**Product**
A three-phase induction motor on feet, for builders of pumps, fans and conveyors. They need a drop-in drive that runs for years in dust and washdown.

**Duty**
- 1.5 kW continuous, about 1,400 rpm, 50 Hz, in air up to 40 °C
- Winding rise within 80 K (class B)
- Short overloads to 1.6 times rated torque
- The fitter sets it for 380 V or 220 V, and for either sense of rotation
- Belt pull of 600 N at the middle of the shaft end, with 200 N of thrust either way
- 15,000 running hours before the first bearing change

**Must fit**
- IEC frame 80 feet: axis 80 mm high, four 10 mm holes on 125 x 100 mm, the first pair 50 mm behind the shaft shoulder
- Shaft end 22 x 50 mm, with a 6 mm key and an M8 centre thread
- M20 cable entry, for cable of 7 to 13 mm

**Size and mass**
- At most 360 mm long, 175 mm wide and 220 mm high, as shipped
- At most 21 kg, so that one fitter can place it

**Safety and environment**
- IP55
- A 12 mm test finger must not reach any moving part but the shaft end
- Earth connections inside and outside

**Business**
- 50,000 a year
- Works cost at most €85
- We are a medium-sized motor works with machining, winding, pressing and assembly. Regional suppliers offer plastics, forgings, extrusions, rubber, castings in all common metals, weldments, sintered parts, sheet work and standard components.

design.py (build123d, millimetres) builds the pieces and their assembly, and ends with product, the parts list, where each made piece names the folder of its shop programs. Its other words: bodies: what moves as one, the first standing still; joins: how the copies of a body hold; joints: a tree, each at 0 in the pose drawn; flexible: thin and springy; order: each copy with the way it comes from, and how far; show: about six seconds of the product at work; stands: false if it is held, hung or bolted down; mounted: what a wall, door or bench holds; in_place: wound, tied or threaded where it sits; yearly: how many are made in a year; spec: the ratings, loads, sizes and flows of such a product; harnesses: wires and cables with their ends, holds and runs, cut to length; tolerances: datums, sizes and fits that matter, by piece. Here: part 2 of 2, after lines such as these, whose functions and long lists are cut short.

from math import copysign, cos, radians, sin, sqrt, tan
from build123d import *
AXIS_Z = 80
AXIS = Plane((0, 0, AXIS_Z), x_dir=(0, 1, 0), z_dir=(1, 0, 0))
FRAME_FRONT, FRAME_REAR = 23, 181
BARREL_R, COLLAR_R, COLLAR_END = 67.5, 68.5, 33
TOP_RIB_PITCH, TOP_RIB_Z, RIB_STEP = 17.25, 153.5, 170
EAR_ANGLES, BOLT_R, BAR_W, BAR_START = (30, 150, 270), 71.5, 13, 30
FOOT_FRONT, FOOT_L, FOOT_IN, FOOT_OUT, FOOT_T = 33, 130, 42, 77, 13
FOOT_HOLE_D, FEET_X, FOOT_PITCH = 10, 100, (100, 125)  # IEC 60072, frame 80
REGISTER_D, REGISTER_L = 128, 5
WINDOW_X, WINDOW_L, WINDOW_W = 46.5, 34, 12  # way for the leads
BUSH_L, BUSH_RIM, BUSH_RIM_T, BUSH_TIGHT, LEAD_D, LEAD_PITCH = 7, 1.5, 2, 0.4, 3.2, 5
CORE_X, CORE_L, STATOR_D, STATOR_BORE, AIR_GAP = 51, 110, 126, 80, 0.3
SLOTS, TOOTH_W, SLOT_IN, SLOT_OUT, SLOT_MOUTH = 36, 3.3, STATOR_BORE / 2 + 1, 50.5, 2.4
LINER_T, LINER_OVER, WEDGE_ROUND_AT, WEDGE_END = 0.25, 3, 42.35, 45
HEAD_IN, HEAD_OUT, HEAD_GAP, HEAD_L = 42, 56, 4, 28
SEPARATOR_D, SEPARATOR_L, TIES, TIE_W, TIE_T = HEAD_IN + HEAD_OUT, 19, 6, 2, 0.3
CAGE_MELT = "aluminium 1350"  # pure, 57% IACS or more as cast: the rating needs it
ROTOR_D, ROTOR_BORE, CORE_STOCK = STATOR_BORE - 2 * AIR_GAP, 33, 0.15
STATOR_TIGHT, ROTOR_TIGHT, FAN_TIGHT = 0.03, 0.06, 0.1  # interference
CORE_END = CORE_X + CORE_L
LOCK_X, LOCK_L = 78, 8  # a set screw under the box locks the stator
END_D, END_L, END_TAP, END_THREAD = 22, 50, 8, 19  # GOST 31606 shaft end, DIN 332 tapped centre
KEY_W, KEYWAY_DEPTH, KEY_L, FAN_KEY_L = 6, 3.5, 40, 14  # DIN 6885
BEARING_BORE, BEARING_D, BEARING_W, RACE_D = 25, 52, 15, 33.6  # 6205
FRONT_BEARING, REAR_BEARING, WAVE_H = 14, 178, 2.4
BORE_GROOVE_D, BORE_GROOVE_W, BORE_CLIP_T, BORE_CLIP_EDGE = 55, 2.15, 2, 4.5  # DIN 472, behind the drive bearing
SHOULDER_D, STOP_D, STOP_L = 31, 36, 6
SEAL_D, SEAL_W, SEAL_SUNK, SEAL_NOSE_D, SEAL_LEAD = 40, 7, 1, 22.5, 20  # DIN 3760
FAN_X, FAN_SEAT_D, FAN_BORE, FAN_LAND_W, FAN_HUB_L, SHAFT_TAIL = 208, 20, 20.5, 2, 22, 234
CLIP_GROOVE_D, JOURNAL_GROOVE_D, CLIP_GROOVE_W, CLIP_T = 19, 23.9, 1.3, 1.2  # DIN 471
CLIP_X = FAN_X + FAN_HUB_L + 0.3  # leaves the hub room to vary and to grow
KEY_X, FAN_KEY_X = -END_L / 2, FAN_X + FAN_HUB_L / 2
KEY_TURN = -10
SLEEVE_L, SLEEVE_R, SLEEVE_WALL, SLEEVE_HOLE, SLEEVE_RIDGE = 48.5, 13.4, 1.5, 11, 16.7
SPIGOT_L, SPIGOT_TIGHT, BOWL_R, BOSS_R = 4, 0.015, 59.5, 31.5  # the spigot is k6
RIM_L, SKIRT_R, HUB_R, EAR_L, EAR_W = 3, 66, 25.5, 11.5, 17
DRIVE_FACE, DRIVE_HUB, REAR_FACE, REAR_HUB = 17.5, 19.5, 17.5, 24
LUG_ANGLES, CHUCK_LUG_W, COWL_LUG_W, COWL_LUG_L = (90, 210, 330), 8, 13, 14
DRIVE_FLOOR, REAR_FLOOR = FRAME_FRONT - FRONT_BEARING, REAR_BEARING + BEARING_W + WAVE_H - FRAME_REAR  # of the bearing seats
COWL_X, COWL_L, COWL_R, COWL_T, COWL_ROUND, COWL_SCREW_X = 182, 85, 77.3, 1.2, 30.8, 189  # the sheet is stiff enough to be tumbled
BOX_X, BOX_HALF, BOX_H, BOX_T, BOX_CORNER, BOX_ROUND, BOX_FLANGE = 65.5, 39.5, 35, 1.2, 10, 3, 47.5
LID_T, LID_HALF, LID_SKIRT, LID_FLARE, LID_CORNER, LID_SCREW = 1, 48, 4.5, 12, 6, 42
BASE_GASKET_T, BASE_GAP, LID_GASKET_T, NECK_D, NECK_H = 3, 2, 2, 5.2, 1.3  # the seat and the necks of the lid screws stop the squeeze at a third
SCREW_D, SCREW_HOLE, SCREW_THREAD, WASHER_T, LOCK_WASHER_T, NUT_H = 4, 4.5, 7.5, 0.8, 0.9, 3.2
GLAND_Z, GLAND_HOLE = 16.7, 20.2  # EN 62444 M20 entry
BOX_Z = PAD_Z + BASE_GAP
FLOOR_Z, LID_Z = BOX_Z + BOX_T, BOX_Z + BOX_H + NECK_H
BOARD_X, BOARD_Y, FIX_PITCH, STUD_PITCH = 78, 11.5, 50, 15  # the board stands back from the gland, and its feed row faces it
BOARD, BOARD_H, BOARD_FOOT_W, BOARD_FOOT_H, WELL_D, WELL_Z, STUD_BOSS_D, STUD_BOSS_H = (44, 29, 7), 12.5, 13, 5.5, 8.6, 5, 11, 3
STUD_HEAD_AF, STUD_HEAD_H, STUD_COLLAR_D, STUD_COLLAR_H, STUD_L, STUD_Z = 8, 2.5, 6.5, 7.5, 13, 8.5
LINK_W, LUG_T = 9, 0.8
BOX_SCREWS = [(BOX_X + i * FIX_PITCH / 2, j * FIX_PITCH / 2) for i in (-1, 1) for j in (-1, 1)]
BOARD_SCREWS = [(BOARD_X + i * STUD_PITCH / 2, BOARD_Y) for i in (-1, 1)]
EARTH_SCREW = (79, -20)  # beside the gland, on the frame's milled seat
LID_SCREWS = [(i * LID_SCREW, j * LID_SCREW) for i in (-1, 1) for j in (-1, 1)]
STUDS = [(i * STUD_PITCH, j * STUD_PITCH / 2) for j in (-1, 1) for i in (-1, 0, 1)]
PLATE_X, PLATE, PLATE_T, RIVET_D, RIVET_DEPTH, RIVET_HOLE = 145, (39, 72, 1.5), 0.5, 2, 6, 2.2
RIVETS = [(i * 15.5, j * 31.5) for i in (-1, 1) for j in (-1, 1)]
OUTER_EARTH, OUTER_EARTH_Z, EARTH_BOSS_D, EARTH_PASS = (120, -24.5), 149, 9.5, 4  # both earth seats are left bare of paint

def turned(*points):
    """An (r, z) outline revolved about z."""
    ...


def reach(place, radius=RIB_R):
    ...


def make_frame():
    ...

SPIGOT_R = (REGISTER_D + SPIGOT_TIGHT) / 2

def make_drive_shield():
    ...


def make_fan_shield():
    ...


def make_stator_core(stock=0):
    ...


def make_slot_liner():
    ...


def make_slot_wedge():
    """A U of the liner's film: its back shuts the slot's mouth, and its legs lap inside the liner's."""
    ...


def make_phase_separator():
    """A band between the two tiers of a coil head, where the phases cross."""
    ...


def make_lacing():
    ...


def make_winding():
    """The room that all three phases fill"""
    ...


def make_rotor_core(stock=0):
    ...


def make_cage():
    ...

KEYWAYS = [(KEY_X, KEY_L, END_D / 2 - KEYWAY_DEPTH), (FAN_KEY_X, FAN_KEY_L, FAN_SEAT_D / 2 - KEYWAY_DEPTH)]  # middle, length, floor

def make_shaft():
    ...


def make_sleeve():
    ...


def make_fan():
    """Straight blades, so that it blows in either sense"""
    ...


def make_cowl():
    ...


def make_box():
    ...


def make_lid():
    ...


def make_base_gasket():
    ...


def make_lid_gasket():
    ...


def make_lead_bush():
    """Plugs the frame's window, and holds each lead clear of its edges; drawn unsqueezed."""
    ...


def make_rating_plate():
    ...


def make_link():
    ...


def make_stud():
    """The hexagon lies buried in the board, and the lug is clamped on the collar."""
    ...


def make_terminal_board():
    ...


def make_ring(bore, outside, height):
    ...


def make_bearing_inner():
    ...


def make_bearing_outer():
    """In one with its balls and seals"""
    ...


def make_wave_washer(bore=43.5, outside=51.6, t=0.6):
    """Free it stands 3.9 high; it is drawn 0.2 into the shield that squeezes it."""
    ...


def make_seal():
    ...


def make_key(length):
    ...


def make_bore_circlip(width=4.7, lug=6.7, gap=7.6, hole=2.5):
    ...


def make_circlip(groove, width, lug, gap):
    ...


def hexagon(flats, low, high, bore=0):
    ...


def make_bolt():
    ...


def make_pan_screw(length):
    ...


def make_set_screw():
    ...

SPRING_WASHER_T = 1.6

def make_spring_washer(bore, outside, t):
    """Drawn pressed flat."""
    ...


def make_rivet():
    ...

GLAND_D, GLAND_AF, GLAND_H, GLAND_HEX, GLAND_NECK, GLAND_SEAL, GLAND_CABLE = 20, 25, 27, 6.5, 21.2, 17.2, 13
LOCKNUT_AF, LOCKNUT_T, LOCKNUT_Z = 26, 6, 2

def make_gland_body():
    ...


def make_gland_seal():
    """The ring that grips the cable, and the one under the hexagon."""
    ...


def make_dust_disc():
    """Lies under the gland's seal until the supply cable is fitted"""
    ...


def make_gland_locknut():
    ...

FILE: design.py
def make_gland_dome():
    low, mouth, neck = GLAND_HEX + 1, GLAND_CABLE / 2 + 0.7, GLAND_NECK / 2 + 0.05
    with BuildPart() as dome:
        add(hexagon(GLAND_AF, low, 0.7 * GLAND_H, GLAND_AF - 2))
        add(turned((neck, low), (0.49 * GLAND_AF, low), (0.49 * GLAND_AF, GLAND_H, 4.5), (mouth, GLAND_H), (mouth, 0.93 * GLAND_H), (GLAND_SEAL / 2, 0.7 * GLAND_H + 0.1), (neck, 0.67 * GLAND_H)))
        with BuildSketch(Plane.XY.offset(low)):  # grip grooves in the flats
            with PolarLocations(GLAND_AF / 2, 6, 30):
                with GridLocations(0, 2.2, 1, 5):
                    Rectangle(0.5, 0.8)
        extrude(amount=0.7 * GLAND_H - low, mode=Mode.SUBTRACT)
    return dome.part


# ---------------------------------------------------------------- assembly


def on_axis(x, angle=0, radius=0, way=1):
    """A place at station x whose z points along the motor (way 1) or against it; angle counts from +y over the top."""
    return AXIS.location * Pos(radius * cos(radians(angle)), radius * sin(radians(angle)), x) * Rot(Y=90 - 90 * way)


def on_shaft(x):
    return on_axis(x) * Rot(Z=KEY_TURN)


def radial(x, angle, radius):
    """A place at station x whose z points away from the axis."""
    return on_axis(x) * Rot(Z=angle) * Location((radius, 0, 0), (0, 90, 0))


STUD_SEAT = BOX_Z + STUD_Z + STUD_COLLAR_H
LINK_Z = STUD_SEAT + LUG_T + NUT_H
STUD_PLACES = [(BOARD_X + x, BOARD_Y + y) for x, y in STUDS]  # U1, V1, W1 toward the gland; W2, U2, V2 behind them
STAR_Y = BOARD_Y + STUD_PITCH / 2
STAR_SIDES = (-1, 1, -1)  # the links lie on each other, each with a washer on the stud that it misses
FEED_PLACES = STUD_PLACES[:3]

if __name__ == "__main__":
    liner, wedge, seal, bolt, stud, link = make_slot_liner(), make_slot_wedge(), make_seal(), make_bolt(), make_stud(), make_link()
    inner, outer, separator, stitch = make_bearing_inner(), make_bearing_outer(), make_phase_separator(), make_lacing()
    spring, lock, washer = make_spring_washer(5.1, 8.8, SPRING_WASHER_T), make_spring_washer(4.1, 7.6, LOCK_WASHER_T), make_ring(4.3, 9, WASHER_T)
    nut, rivet = hexagon(7, 0, NUT_H, SCREW_D), make_rivet()
    screw = {length: make_pan_screw(length) for length in (8, 12)}
    ears = [on_axis(x, angle, BOLT_R, way) for x, way in ((FRAME_FRONT - EAR_L, -1), (FRAME_REAR + EAR_L, 1)) for angle in EAR_ANGLES]
    cowl_seats = [radial(COWL_SCREW_X, angle, COWL_R + COWL_T) for angle in LUG_ANGLES]
    earths = [Pos(*EARTH_SCREW, BOX_Z), Pos(*OUTER_EARTH, OUTER_EARTH_Z)]
    box_seats = [Pos(x, y, FLOOR_Z) for x, y in BOX_SCREWS]
    board_seats = [Pos(x, y, BOX_Z + WELL_Z) for x, y in BOARD_SCREWS]
    stud_seats = [Pos(x, y, LINK_Z + WASHER_T * (3 if y == STAR_Y else 1)) for x, y in STUD_PLACES]
    on_washer, on_lock = Pos(Z=WASHER_T), Pos(Z=LOCK_WASHER_T)
    keyways = [on_shaft(0) * Plane((0, floor, middle), x_dir=(0, 0, 1), z_dir=(0, 1, 0)).location for middle, _, floor in KEYWAYS]
    gland = Location((BOX_X, -BOX_HALF, BOX_Z + GLAND_Z), (90, 0, 0))
    assembly = Compound(children=[
        Location() * make_frame(),  # Frame-1
        on_axis(CORE_X) * make_stator_core(),  # Stator core-1
        *[on_axis(CORE_X - LINER_OVER) * turn * liner for turn in PolarLocations(0, SLOTS)],  # Slot liner
        on_axis(CORE_X) * make_winding(),  # Winding-1
        *[on_axis(CORE_X - LINER_OVER) * turn * wedge for turn in PolarLocations(0, SLOTS)],  # Slot wedge
        *[on_axis(x) * separator for x in (CORE_X - HEAD_L, CORE_END + HEAD_L - SEPARATOR_L)],  # Phase separator
        *[end * turn * stitch for end in (on_axis(CORE_X), on_axis(CORE_END, way=-1)) for turn in PolarLocations(0, TIES, 180 / SLOTS)],  # Lacing
        Pos(LOCK_X, 0, AXIS_Z + (STATOR_D + STATOR_TIGHT) / 2 + LOCK_L) * make_set_screw(),  # Stator screw-1
        on_shaft(0) * make_shaft(),  # Shaft-1
        on_shaft(CORE_X) * make_rotor_core(),  # Rotor core-1
        on_shaft(CORE_X) * make_cage(),  # Cage-1
        *[on_axis(x) * inner for x in (FRONT_BEARING, REAR_BEARING)],  # Bearing inner ring
        *[on_axis(x) * outer for x in (FRONT_BEARING, REAR_BEARING)],  # Bearing outer ring
        on_axis(FRONT_BEARING + BEARING_W + BORE_GROOVE_W - BORE_CLIP_T) * make_bore_circlip(),  # Bore circlip-1
        on_shaft(FRONT_BEARING - CLIP_GROOVE_W) * make_circlip(JOURNAL_GROOVE_D, 3, 4.4, 4.2),  # Journal circlip-1
        on_axis(REAR_BEARING + BEARING_W) * make_wave_washer(),  # Wave washer-1
        on_axis(FRAME_FRONT, way=-1) * make_drive_shield(),  # Drive shield-1
        on_axis(FRAME_REAR) * make_fan_shield(),  # Fan shield-1
        *[ear * spring for ear in ears],  # Spring washer
        *[ear * Pos(Z=SPRING_WASHER_T) * bolt for ear in ears],  # Shield bolt
        on_axis(FRAME_FRONT - DRIVE_HUB + SEAL_SUNK) * seal,  # Shaft seal-1
        on_axis(FRAME_REAR + REAR_HUB - SEAL_SUNK, way=-1) * seal,  # Shaft seal-2
        keyways[0] * make_key(KEY_L),  # Drive key-1
        on_shaft(-END_L - SLEEVE_WALL) * make_sleeve(),  # Shaft sleeve-1
        keyways[1] * make_key(FAN_KEY_L),  # Fan key-1
        on_shaft(FAN_X) * make_fan(),  # Fan-1
        on_shaft(CLIP_X) * make_circlip(CLIP_GROOVE_D, 2.6, 4, 3.6),  # Circlip-1
        on_axis(COWL_X) * make_cowl(),  # Fan cowl-1
        *[seat * washer for seat in cowl_seats + earths],  # Washer
        *[seat * on_washer * lock for seat in cowl_seats + earths],  # Lock washer
        *[seat * lock for seat in box_seats + board_seats + stud_seats],  # Lock washer
        *[seat * on_washer * on_lock * screw[8] for seat in cowl_seats],  # Cowl screw
        earths[0] * on_washer * on_lock * screw[8],  # Earth screw-1
        earths[1] * on_washer * on_lock * screw[8],  # Outer earth screw-1
        Pos(BOX_X, 0, BOX_Z - BASE_GASKET_T) * make_base_gasket(),  # Base gasket-1
        Pos(BOX_X, 0, BOX_Z) * make_box(),  # Terminal box-1
        Pos(WINDOW_X, 0, BOX_Z) * make_lead_bush(),  # Lead bush-1
        *[seat * on_lock * screw[8] for seat in box_seats],  # Box screw
        Pos(BOARD_X, BOARD_Y, BOX_Z) * make_terminal_board(),  # Terminal board-1
        *[Pos(x, y, BOX_Z + STUD_Z) * stud for x, y in STUD_PLACES],  # Terminal stud
        *[seat * on_lock * screw[12] for seat in board_seats],  # Board screw
        *[Pos(x, y, STUD_SEAT + LUG_T) * nut for x, y in STUD_PLACES],  # Terminal nut
        *[Pos(BOARD_X + side * STUD_PITCH / 2, STAR_Y, LINK_Z + i * WASHER_T) * link for i, side in enumerate(STAR_SIDES)],  # Link
        *[Pos(BOARD_X - side * STUD_PITCH, STAR_Y, LINK_Z + i * WASHER_T) * washer for i, side in enumerate(STAR_SIDES)],  # Terminal washer
        *[Pos(x, y, LINK_Z) * washer for x, y in FEED_PLACES],  # Terminal washer
        *[seat * on_lock * nut for seat in stud_seats],  # Terminal nut
        gland * make_gland_body(),  # Gland body-1
        gland * make_gland_seal(),  # Gland seal-1
        gland * make_gland_dome(),  # Gland dome nut-1
        gland * Pos(Z=LOCKNUT_Z - BOX_T) * make_gland_locknut(),  # Gland locknut-1
        gland * Pos(Z=GLAND_HEX) * make_dust_disc(),  # Dust disc-1
        Pos(BOX_X, 0, (BOX_Z + BOX_H + LID_Z - LID_GASKET_T) / 2) * make_lid_gasket(),  # Lid gasket-1
        Pos(BOX_X, 0, LID_Z) * make_lid(),  # Box lid-1
        *[Pos(BOX_X + x, y, LID_Z + LID_T) * screw[8] for x, y in LID_SCREWS],  # Lid screw
        Pos(PLATE_X, 0, TOP_RIB_Z) * make_rating_plate(),  # Rating plate-1
        *[Pos(PLATE_X + x, y, TOP_RIB_Z + PLATE_T) * rivet for x, y in RIVETS],  # Plate rivet
    ])


def copies(name, last, first=1):
    return [f"{name}-{i}" for i in range(first, last + 1)]


def made(folder, material, finish):
    return {"folder": folder, "material": material, "finish": finish}


BLUE = "#243b6b paint"  # the top coat is sprayed on the whole motor, so bolts and gland take it too
BEARING = "deep groove ball bearing 6205-2RS C3, sealed and greased, 25 x 52 x 15, 14.8 kN"
GLAND = "cable gland M20 x 1.5, cable 7 to 13 mm, nylon, IP68"
UP, FRONT, REAR = [0, 0, 1], [-1, 0, 0], [1, 0, 0]
KEY_WAY = [0, -sin(radians(KEY_TURN)), cos(radians(KEY_TURN))]
STATOR_SKIN = [(STATOR_D + STATOR_TIGHT) / 2, 0, CORE_L / 2]
VOLTS, AMPS, WATTS, RPM = 380, 3.7, 1500, 1400  # in star at 50 Hz; watts at the shaft

LEAD_X, LEAD_Z = CORE_X - HEAD_GAP - 2, BOX_Z + 9


def lead(name, stud, hole, colour, turn, length, *way):
    """A phase end: up from the coil head through its hole in the bush, and round the board to its lug, which is turned so far from the front."""
    y = (hole - 2.5) * LEAD_PITCH
    coil_z, bush_z = AXIS_Z + reach(y, HEAD_OUT), BOX_Z + (BUSH_RIM_T - BUSH_L) / 2
    return {"name": f"Lead {name}", "after": "Board screw-2",  # brazed to its coil before the stator goes in, and threaded through the bush; only the lug is fitted here
            "ends": {"coil": {"on": "Winding-1", "by": "lead", "at": [LEAD_X, y, coil_z], "out": UP},
                     "lug": {"on": f"Terminal stud-{stud + 1}", "by": "ring M4", "at": [*STUD_PLACES[stud], STUD_SEAT],
                             "out": [-cos(radians(turn)), sin(radians(turn)), 0], "row": UP, "fitted_in_place": True}},
            "holds": {"bush": {"by": "Lead bush-1", "at": [WINDOW_X, y, bush_z], "along": UP}},
            "runs": [{"via": ["coil", round(bush_z - coil_z + 0.4, 1), "bush", length, *([*point, LEAD_Z] for point in way), "lug"], "cover": "white sleeve"}],
            "wires": [[name, "coil.1", "lug.1", f"0.75 mm2 silicone {colour}", AMPS]]}


product = {
    "name": "Three-phase foot-mounted induction motor",
    "yearly": 50000,
    "pieces": {
        "Frame": made("frame", "cast iron", BLUE),
        "Drive shield": made("drive_shield", "cast iron", BLUE),
        "Fan shield": made("fan_shield", "cast iron", BLUE),
        "Stator core": made("stator_core", "electrical steel M400-50A", "steel"),
        "Slot liner": made("slot_liner", "polyester film", "white plastic"),
        "Slot wedge": made("slot_wedge", "polyester film", "white plastic"),
        "Phase separator": made("phase_separator", "polyester film", "white plastic"),
        "Winding": made("winding", "copper winding", "copper"),
        "Shaft": made("shaft", "steel C45", "bright steel"),
        "Rotor core": made("rotor_core", "electrical steel M400-50A", "steel"),
        "Cage": made("cage", CAGE_MELT, "aluminium"),
        "Shaft sleeve": {**made("sleeve", "HDPE", "#e3c414 plastic"), "flexible": True},
        "Fan": made("fan", "PP", "black plastic"),
        "Fan cowl": made("cowl", "steel DC01", BLUE),
        "Terminal box": made("box", "steel DC01", BLUE),
        "Box lid": made("lid", "steel DC01", BLUE),
        "Base gasket": made("base_gasket", "foam", "black rubber"),  # both are closed-cell EPDM sponge for 120 C, drawn unsqueezed
        "Lid gasket": made("lid_gasket", "foam", "black rubber"),
        "Lead bush": made("lead_bush", "rubber EPDM", "black rubber"),
        "Terminal board": made("terminal_board", "bakelite", "#3a2418 plastic"),
        "Terminal stud": made("stud", "brass C260", "brass"),
        "Link": made("link", "brass C260", "brass"),
        "Rating plate": made("rating_plate", "aluminium 1050-H14", "aluminium"),
        "Lacing": {"bought": "polyester lacing tape 2 x 0.3", "material": "fabric", "finish": "white fabric", "grams": 0.05, "flexible": True},
        "Bearing inner ring": {"bought": BEARING, "material": "bearing steel 100Cr6", "finish": "bright steel", "grams": 38},
        "Bearing outer ring": {"bought": BEARING, "material": "bearing steel 100Cr6", "finish": "bright steel", "grams": 90},
        "Wave washer": {"bought": "wave spring washer for bearing 6205, 51.6 x 43.5 x 0.6, free height 3.9, 100 N at 2.4", "material": "spring steel", "finish": "bright steel", "grams": 2.85, "flexible": True},
        "Shaft seal": {"bought": "rotary shaft seal 25 x 40 x 7, type AS, nbr", "material": "rubber", "finish": "black rubber", "grams": 12},
        "Drive key": {"bought": "parallel key DIN6885 A 6 x 6 x 40, steel C45", "material": "steel C45", "finish": "bright steel", "grams": 10.9},
        "Fan key": {"bought": "parallel key DIN6885 A 6 x 6 x 14, steel C45", "material": "steel C45", "finish": "bright steel", "grams": 3.6},
        "Circlip": {"bought": "shaft circlip DIN 471 20 x 1.2, groove 19 x 1.3", "material": "spring steel", "finish": "blackened spring steel", "grams": 1.3},
        "Journal circlip": {"bought": "shaft circlip DIN 471 25 x 1.2, groove 23.9 x 1.3", "material": "spring steel", "finish": "blackened spring steel", "grams": 1.8},
        "Bore circlip": {"bought": "bore circlip DIN 472 52 x 2, groove 55 x 2.15", "material": "spring steel", "finish": "blackened spring steel", "grams": 8.8},
        "Shield bolt": {"bought": "ISO4017 M5x30", "finish": BLUE},
        "Spring washer": {"bought": "spring lock washer M5, DIN 7980, square section, 5.1 x 8.8 x 1.6", "material": "zinc steel", "finish": BLUE, "grams": 0.42},
        "Stator screw": {"bought": "ISO4026 M4x8", "finish": "blackened steel"},
        "Lock washer": {"bought": "spring lock washer M4, DIN 127 B, 4.1 x 7.6 x 0.9", "material": "zinc steel", "finish": "zinc steel", "grams": 0.186},
        "Washer": {"bought": "ISO7089 M4", "finish": "zinc steel"},
        "Cowl screw": {"bought": "ISO7045 M4x8", "finish": "zinc steel"},
        "Earth screw": {"bought": "ISO7045 M4x8", "finish": "zinc steel"},
        "Outer earth screw": {"bought": "ISO7045 M4x8", "finish": "zinc steel"},
        "Box screw": {"bought": "ISO7045 M4x8", "finish": "zinc steel"},
        "Board screw": {"bought": "ISO7045 M4x12", "finish": "zinc steel"},
        "Lid screw": {"bought": "ISO7045 M4x8", "finish": BLUE},
        "Terminal nut": {"bought": "ISO4032 M4", "material": "brass", "finish": "brass"},
        "Terminal washer": {"bought": "ISO7089 M4", "material": "brass", "finish": "brass"},
        "Plate rivet": {"bought": "grooved pin 2 x 5, round head, steel, ISO 8746", "material": "mild steel", "finish": "blackened steel", "grams": 0.2},
        "Gland body": {"bought": GLAND, "material": "pa6", "finish": BLUE, "grams": 6.5, "threads": [{"male": True, "d": GLAND_D, "pitch": 1.5, "from": [0, 0, 1], "to": [0, 0, -8]}]},
        "Gland seal": {"bought": GLAND, "material": "rubber", "finish": "black rubber", "grams": 2.1},
        "Gland dome nut": {"bought": GLAND, "material": "pa6", "finish": BLUE, "grams": 4.2},
        "Gland locknut": {"bought": GLAND, "material": "pa6", "finish": "light grey", "grams": 2, "threads": [{"male": False, "d": GLAND_D, "pitch": 1.5, "from": [0, 0, -LOCKNUT_Z], "to": [0, 0, -LOCKNUT_Z - LOCKNUT_T]}]},
        "Dust disc": {"bought": "dust disc 17 x 0.5 for an M20 gland", "material": "HDPE", "finish": "black plastic", "grams": 0.1},
    },
    "bodies": {
        "stator": ["Frame-1"],
        "rotor": ["Shaft-1", "Rotor core-1", "Cage-1", *copies("Bearing inner ring", 2), "Drive key-1", "Fan key-1", "Fan-1", "Circlip-1", "Journal circlip-1", "Shaft sleeve-1"],
    },
    "joins": [
        ["Stator core-1", "Frame-1", "press"],
        *[[liner, other, "glue"] for liner in copies("Slot liner", SLOTS) for other in ("Stator core-1", "Winding-1")],  # films and lacing are bonded by the baked varnish
        *[[film, "Winding-1", "glue"] for film in copies("Slot wedge", SLOTS) + copies("Phase separator", 2) + copies("Lacing", 2 * TIES)],
        ["Cage-1", "Rotor core-1", "overmould"],
        ["Rotor core-1", "Shaft-1", "press"],  # shrunk on hot
        *[[part, "Shaft-1", "press"] for part in (*copies("Bearing inner ring", 2), "Drive key-1", "Fan key-1", "Fan-1", "Shaft sleeve-1")],
        *[[clip, "Shaft-1", "snap"] for clip in ("Circlip-1", "Journal circlip-1")],
        ["Bore circlip-1", "Drive shield-1", "snap"],
        ["Shaft seal-1", "Drive shield-1", "press"],
        ["Shaft seal-2", "Fan shield-1", "press"],
        *[["Terminal board-1", stud, "overmould"] for stud in copies("Terminal stud", 6)],
        ["Lead bush-1", "Frame-1", "press"],
        *[[rivet, "Frame-1", "press"] for rivet in copies("Plate rivet", 4)],
    ],
    "joints": [{"name": "shaft", "type": "hinge", "on": "stator", "moves": "rotor", "at": [FRONT_BEARING, 0, AXIS_Z], "axis": REAR}],
    "order": [
        {"put": ["Frame-1"]},
        {"group": "wound stator", "steps": [
            {"put": ["Stator core-1"]},
            {"put": copies("Slot liner", SLOTS), "from": FRONT, "travel": 120},
            {"put": copies("Slot wedge", SLOTS), "from": FRONT, "travel": 120},  # pushed in by the same stroke as the coils
            {"put": ["Winding-1"], "in_place": "wound"},  # wound on forms, then pulled in through the slot mouths
            {"put": ["Phase separator-1"], "from": FRONT, "travel": 25},
            {"put": ["Phase separator-2"], "from": REAR, "travel": 25},
            {"put": copies("Lacing", 2 * TIES), "in_place": "tied"}]},
        {"put": ["@wound stator"], "from": FRONT, "travel": 170},
        {"put": ["Stator screw-1"], "from": UP, "travel": 12},
        {"group": "drive end", "steps": [
            {"put": ["Drive shield-1"]},
            {"put": ["Bearing inner ring-1", "Bearing outer ring-1"], "from": REAR, "travel": 25},
            {"put": ["Bore circlip-1"], "from": REAR, "travel": 10}]},
        {"group": "rotor", "steps": [
            {"put": ["Rotor core-1"]},
            {"put": ["Cage-1"], "from": REAR, "travel": 130},  # not pushed in but cast through the core
            {"put": ["Shaft-1"], "from": REAR, "travel": 230},  # now the core's outside is finished between the shaft's centres, and the rotor is balanced
            {"put": ["@drive end"], "from": FRONT, "travel": 90},  # pressed by its inner ring, through the seal's bore
            {"put": ["Journal circlip-1"], "from": FRONT, "travel": 70},
            {"put": ["Bearing inner ring-2", "Bearing outer ring-2"], "from": REAR, "travel": 60}]},
        {"put": ["@rotor"], "from": FRONT, "travel": 220},
        {"put": copies("Spring washer", 3), "from": FRONT, "travel": 15},
        {"put": copies("Shield bolt", 3), "from": FRONT, "travel": 40},
        {"group": "fan end", "steps": [{"put": ["Fan shield-1"]}, {"put": ["Wave washer-1"], "from": FRONT, "travel": 25}]},
        {"put": ["@fan end"], "from": REAR, "travel": 60},
        {"put": copies("Spring washer", 6, 4), "from": REAR, "travel": 15},
        {"put": copies("Shield bolt", 6, 4), "from": REAR, "travel": 40},
        {"put": ["Shaft seal-1"], "from": FRONT, "travel": 65},
        {"put": ["Shaft seal-2"], "from": REAR, "travel": 40},
        {"put": ["Fan key-1"], "from": KEY_WAY, "travel": 10},
        {"put": ["Fan-1"], "from": REAR, "travel": 30},
        {"put": ["Circlip-1"], "from": REAR, "travel": 10},
        {"put": ["Fan cowl-1"], "from": REAR, "travel": 60},
        *[{"put": [f"{name}-{i}"], "from": [0, cos(radians(angle)), sin(radians(angle))], "travel": 12} for i, angle in enumerate(LUG_ANGLES, 1) for name in ("Washer", "Lock washer", "Cowl screw")],
        {"put": ["Washer-5"], "from": UP, "travel": 10},
        {"put": ["Lock washer-5"], "from": UP, "travel": 10},
        {"put": ["Outer earth screw-1"], "from": UP, "travel": 15},
        {"put": ["Lead bush-1"], "from": UP, "travel": 12},
        {"put": ["Base gasket-1"], "from": UP, "travel": 10},
        {"group": "gland", "steps": [  # it has both its rubber rings before it goes into the wall
            {"put": ["Gland body-1"]},
            *[{"put": [part], "from": [0, -1, 0], "travel": 28} for part in ("Dust disc-1", "Gland seal-1", "Gland dome nut-1")]]},
        {"group": "box", "steps": [
            {"put": ["Terminal box-1"]},
            {"put": ["@gland"], "from": [0, -1, 0], "travel": 12},
            {"put": ["Gland locknut-1"], "path": [[0, 12, 0], [0, 0, 40]]}]},
        {"put": ["@box"], "from": UP, "travel": 15},
        {"put": copies("Lock washer", 9, 6), "from": UP, "travel": 40},
        {"put": copies("Box screw", 4), "from": UP, "travel": 50},
        {"put": ["Washer-4"], "from": UP, "travel": 40},
        {"put": ["Lock washer-4"], "from": UP, "travel": 40},
        {"put": ["Earth screw-1"], "from": UP, "travel": 50},
        {"group": "board", "steps": [{"put": copies("Terminal stud", 6)}, {"put": ["Terminal board-1"], "from": UP, "travel": 20}]},  # not pushed on but moulded round its studs
        {"put": ["@board"], "from": UP, "travel": 40},
        {"put": copies("Lock washer", 11, 10), "from": UP, "travel": 40},
        {"put": copies("Board screw", 2), "from": UP, "travel": 50},
        {"put": copies("Terminal nut", 6), "from": UP, "travel": 25},
        *[{"put": [f"Link-{i}", f"Terminal washer-{i}"], "from": UP, "travel": 20} for i in (1, 2, 3)],
        {"put": copies("Terminal washer", 6, 4), "from": UP, "travel": 20},
        {"put": copies("Lock washer", 17, 12), "from": UP, "travel": 20},
        {"put": copies("Terminal nut", 12, 7), "from": UP, "travel": 20},
        {"put": ["Lid gasket-1"], "from": UP, "travel": 10},
        {"put": ["Box lid-1"], "from": UP, "travel": 15},
        {"put": copies("Lid screw", 4), "from": UP, "travel": 20},
        {"put": ["Rating plate-1"], "from": UP, "travel": 10},
        {"put": copies("Plate rivet", 4), "from": UP, "travel": 10},
        {"put": ["Drive key-1"], "from": KEY_WAY, "travel": 10},
        {"put": ["Shaft sleeve-1"], "from": FRONT, "travel": 55},
    ],
    "harnesses": [lead("U1", 0, 2, "red", -20, 27), lead("V1", 1, 1, "white", -45, 36, (55, -7.5)), lead("W1", 2, 0, "blue", -45, 53, (55, -12.5), (68, -12.5)),
                  lead("W2", 3, 3, "blue", -45, 29), lead("U2", 4, 4, "red", 45, 50, (51, 14), (53, 24)), lead("V2", 5, 5, "white", 45, 71, (47, 20), (51, 30), (61, 34.5))],
    "show": [{"move": {"shaft": 180}, "seconds": 1.5}, {"move": {"shaft": 2160}, "seconds": 4.5, "steady": True}],
    "tolerances": {
        "Frame": {"datums": [[FRAME_FRONT, 0, AXIS_Z + COLLAR_R - 2], [FRAME_FRONT + 2, 0, AXIS_Z + REGISTER_D / 2], [FEET_X, FOOT_OUT - 4, 0]],
                  "features": [{"at": [CORE_X + CORE_L / 2, STATOR_D / 2, AXIS_Z], "size": "JS6", "position": 0.015},
                               {"at": [FRAME_FRONT + 2, REGISTER_D / 2, AXIS_Z], "size": "H6"}, {"at": [FRAME_REAR - 2, REGISTER_D / 2, AXIS_Z], "size": "H6", "position": 0.015},
                               {"at": [FRAME_REAR, 0, AXIS_Z + COLLAR_R - 2], "place": 0.1}]},
        **{shield: {"datums": [[COLLAR_R - 2, 0, 0], [SPIGOT_R, 0, -SPIGOT_L / 2]],
                    "features": [{"at": [SPIGOT_R, 0, -SPIGOT_L / 2], "size": "js6"}, {"at": [BEARING_D / 2, 0, floor - BEARING_W / 2], "size": "H6", "position": 0.025},
                                 {"at": [BEARING_D / 2 - 1.5, 0, floor], "place": 0.05}]} for shield, floor in (("Drive shield", DRIVE_FLOOR), ("Fan shield", REAR_FLOOR))},
        "Rotor core": {"datums": [[ROTOR_BORE / 2, 0, CORE_L / 2]], "features": [{"at": [ROTOR_D / 2, 0, CORE_L / 2], "size": "js7", "position": 0.02}]},
        "Stator core": {"datums": [STATOR_SKIN], "features": [{"at": STATOR_SKIN, "size": "js5"}]},
        "Shaft": {"general": "ISO 2768-mK", "datums": [[(BEARING_BORE + SHOULDER_D) / 4, 0, FRONT_BEARING + BEARING_W], [BEARING_BORE / 2, 0, FRONT_BEARING]],
                  "features": [{"at": [END_D / 2, 0, KEY_X], "size": "js6", "position": 0.02}, {"at": [ROTOR_BORE / 2, 0, CORE_X + CORE_L / 2], "size": "js5", "position": 0.015},
                               {"at": [(BEARING_BORE + SHOULDER_D) / 4, 0, REAR_BEARING], "place": 0.1},
                               *[{"at": [BEARING_BORE / 2, 0, x + BEARING_W / 2], "size": "js6", "ra": 0.4} for x in (FRONT_BEARING, REAR_BEARING)]]},
    },
    "stands": False,  # it is bolted down by its feet
    "mounted": ["Frame-1"],
    "spec": {
        "volts": VOLTS, "watts": WATTS, "rpm": RPM, "ip": 55, "size": [319, 157, 200], "grams": 18600,
        "mates": [["Frame-1", "IEC 80 feet", [FEET_X, 0, 0], UP], ["Shaft-1", f"keyed shaft {END_D}"]],
        "loads": [{"joint": "shaft", "newton_metres": 10.2}, {"on": "Shaft-1", "newtons": 600, "way": [0, 0, -1], "at": [KEY_X, 0, AXIS_Z]}],
    },
}
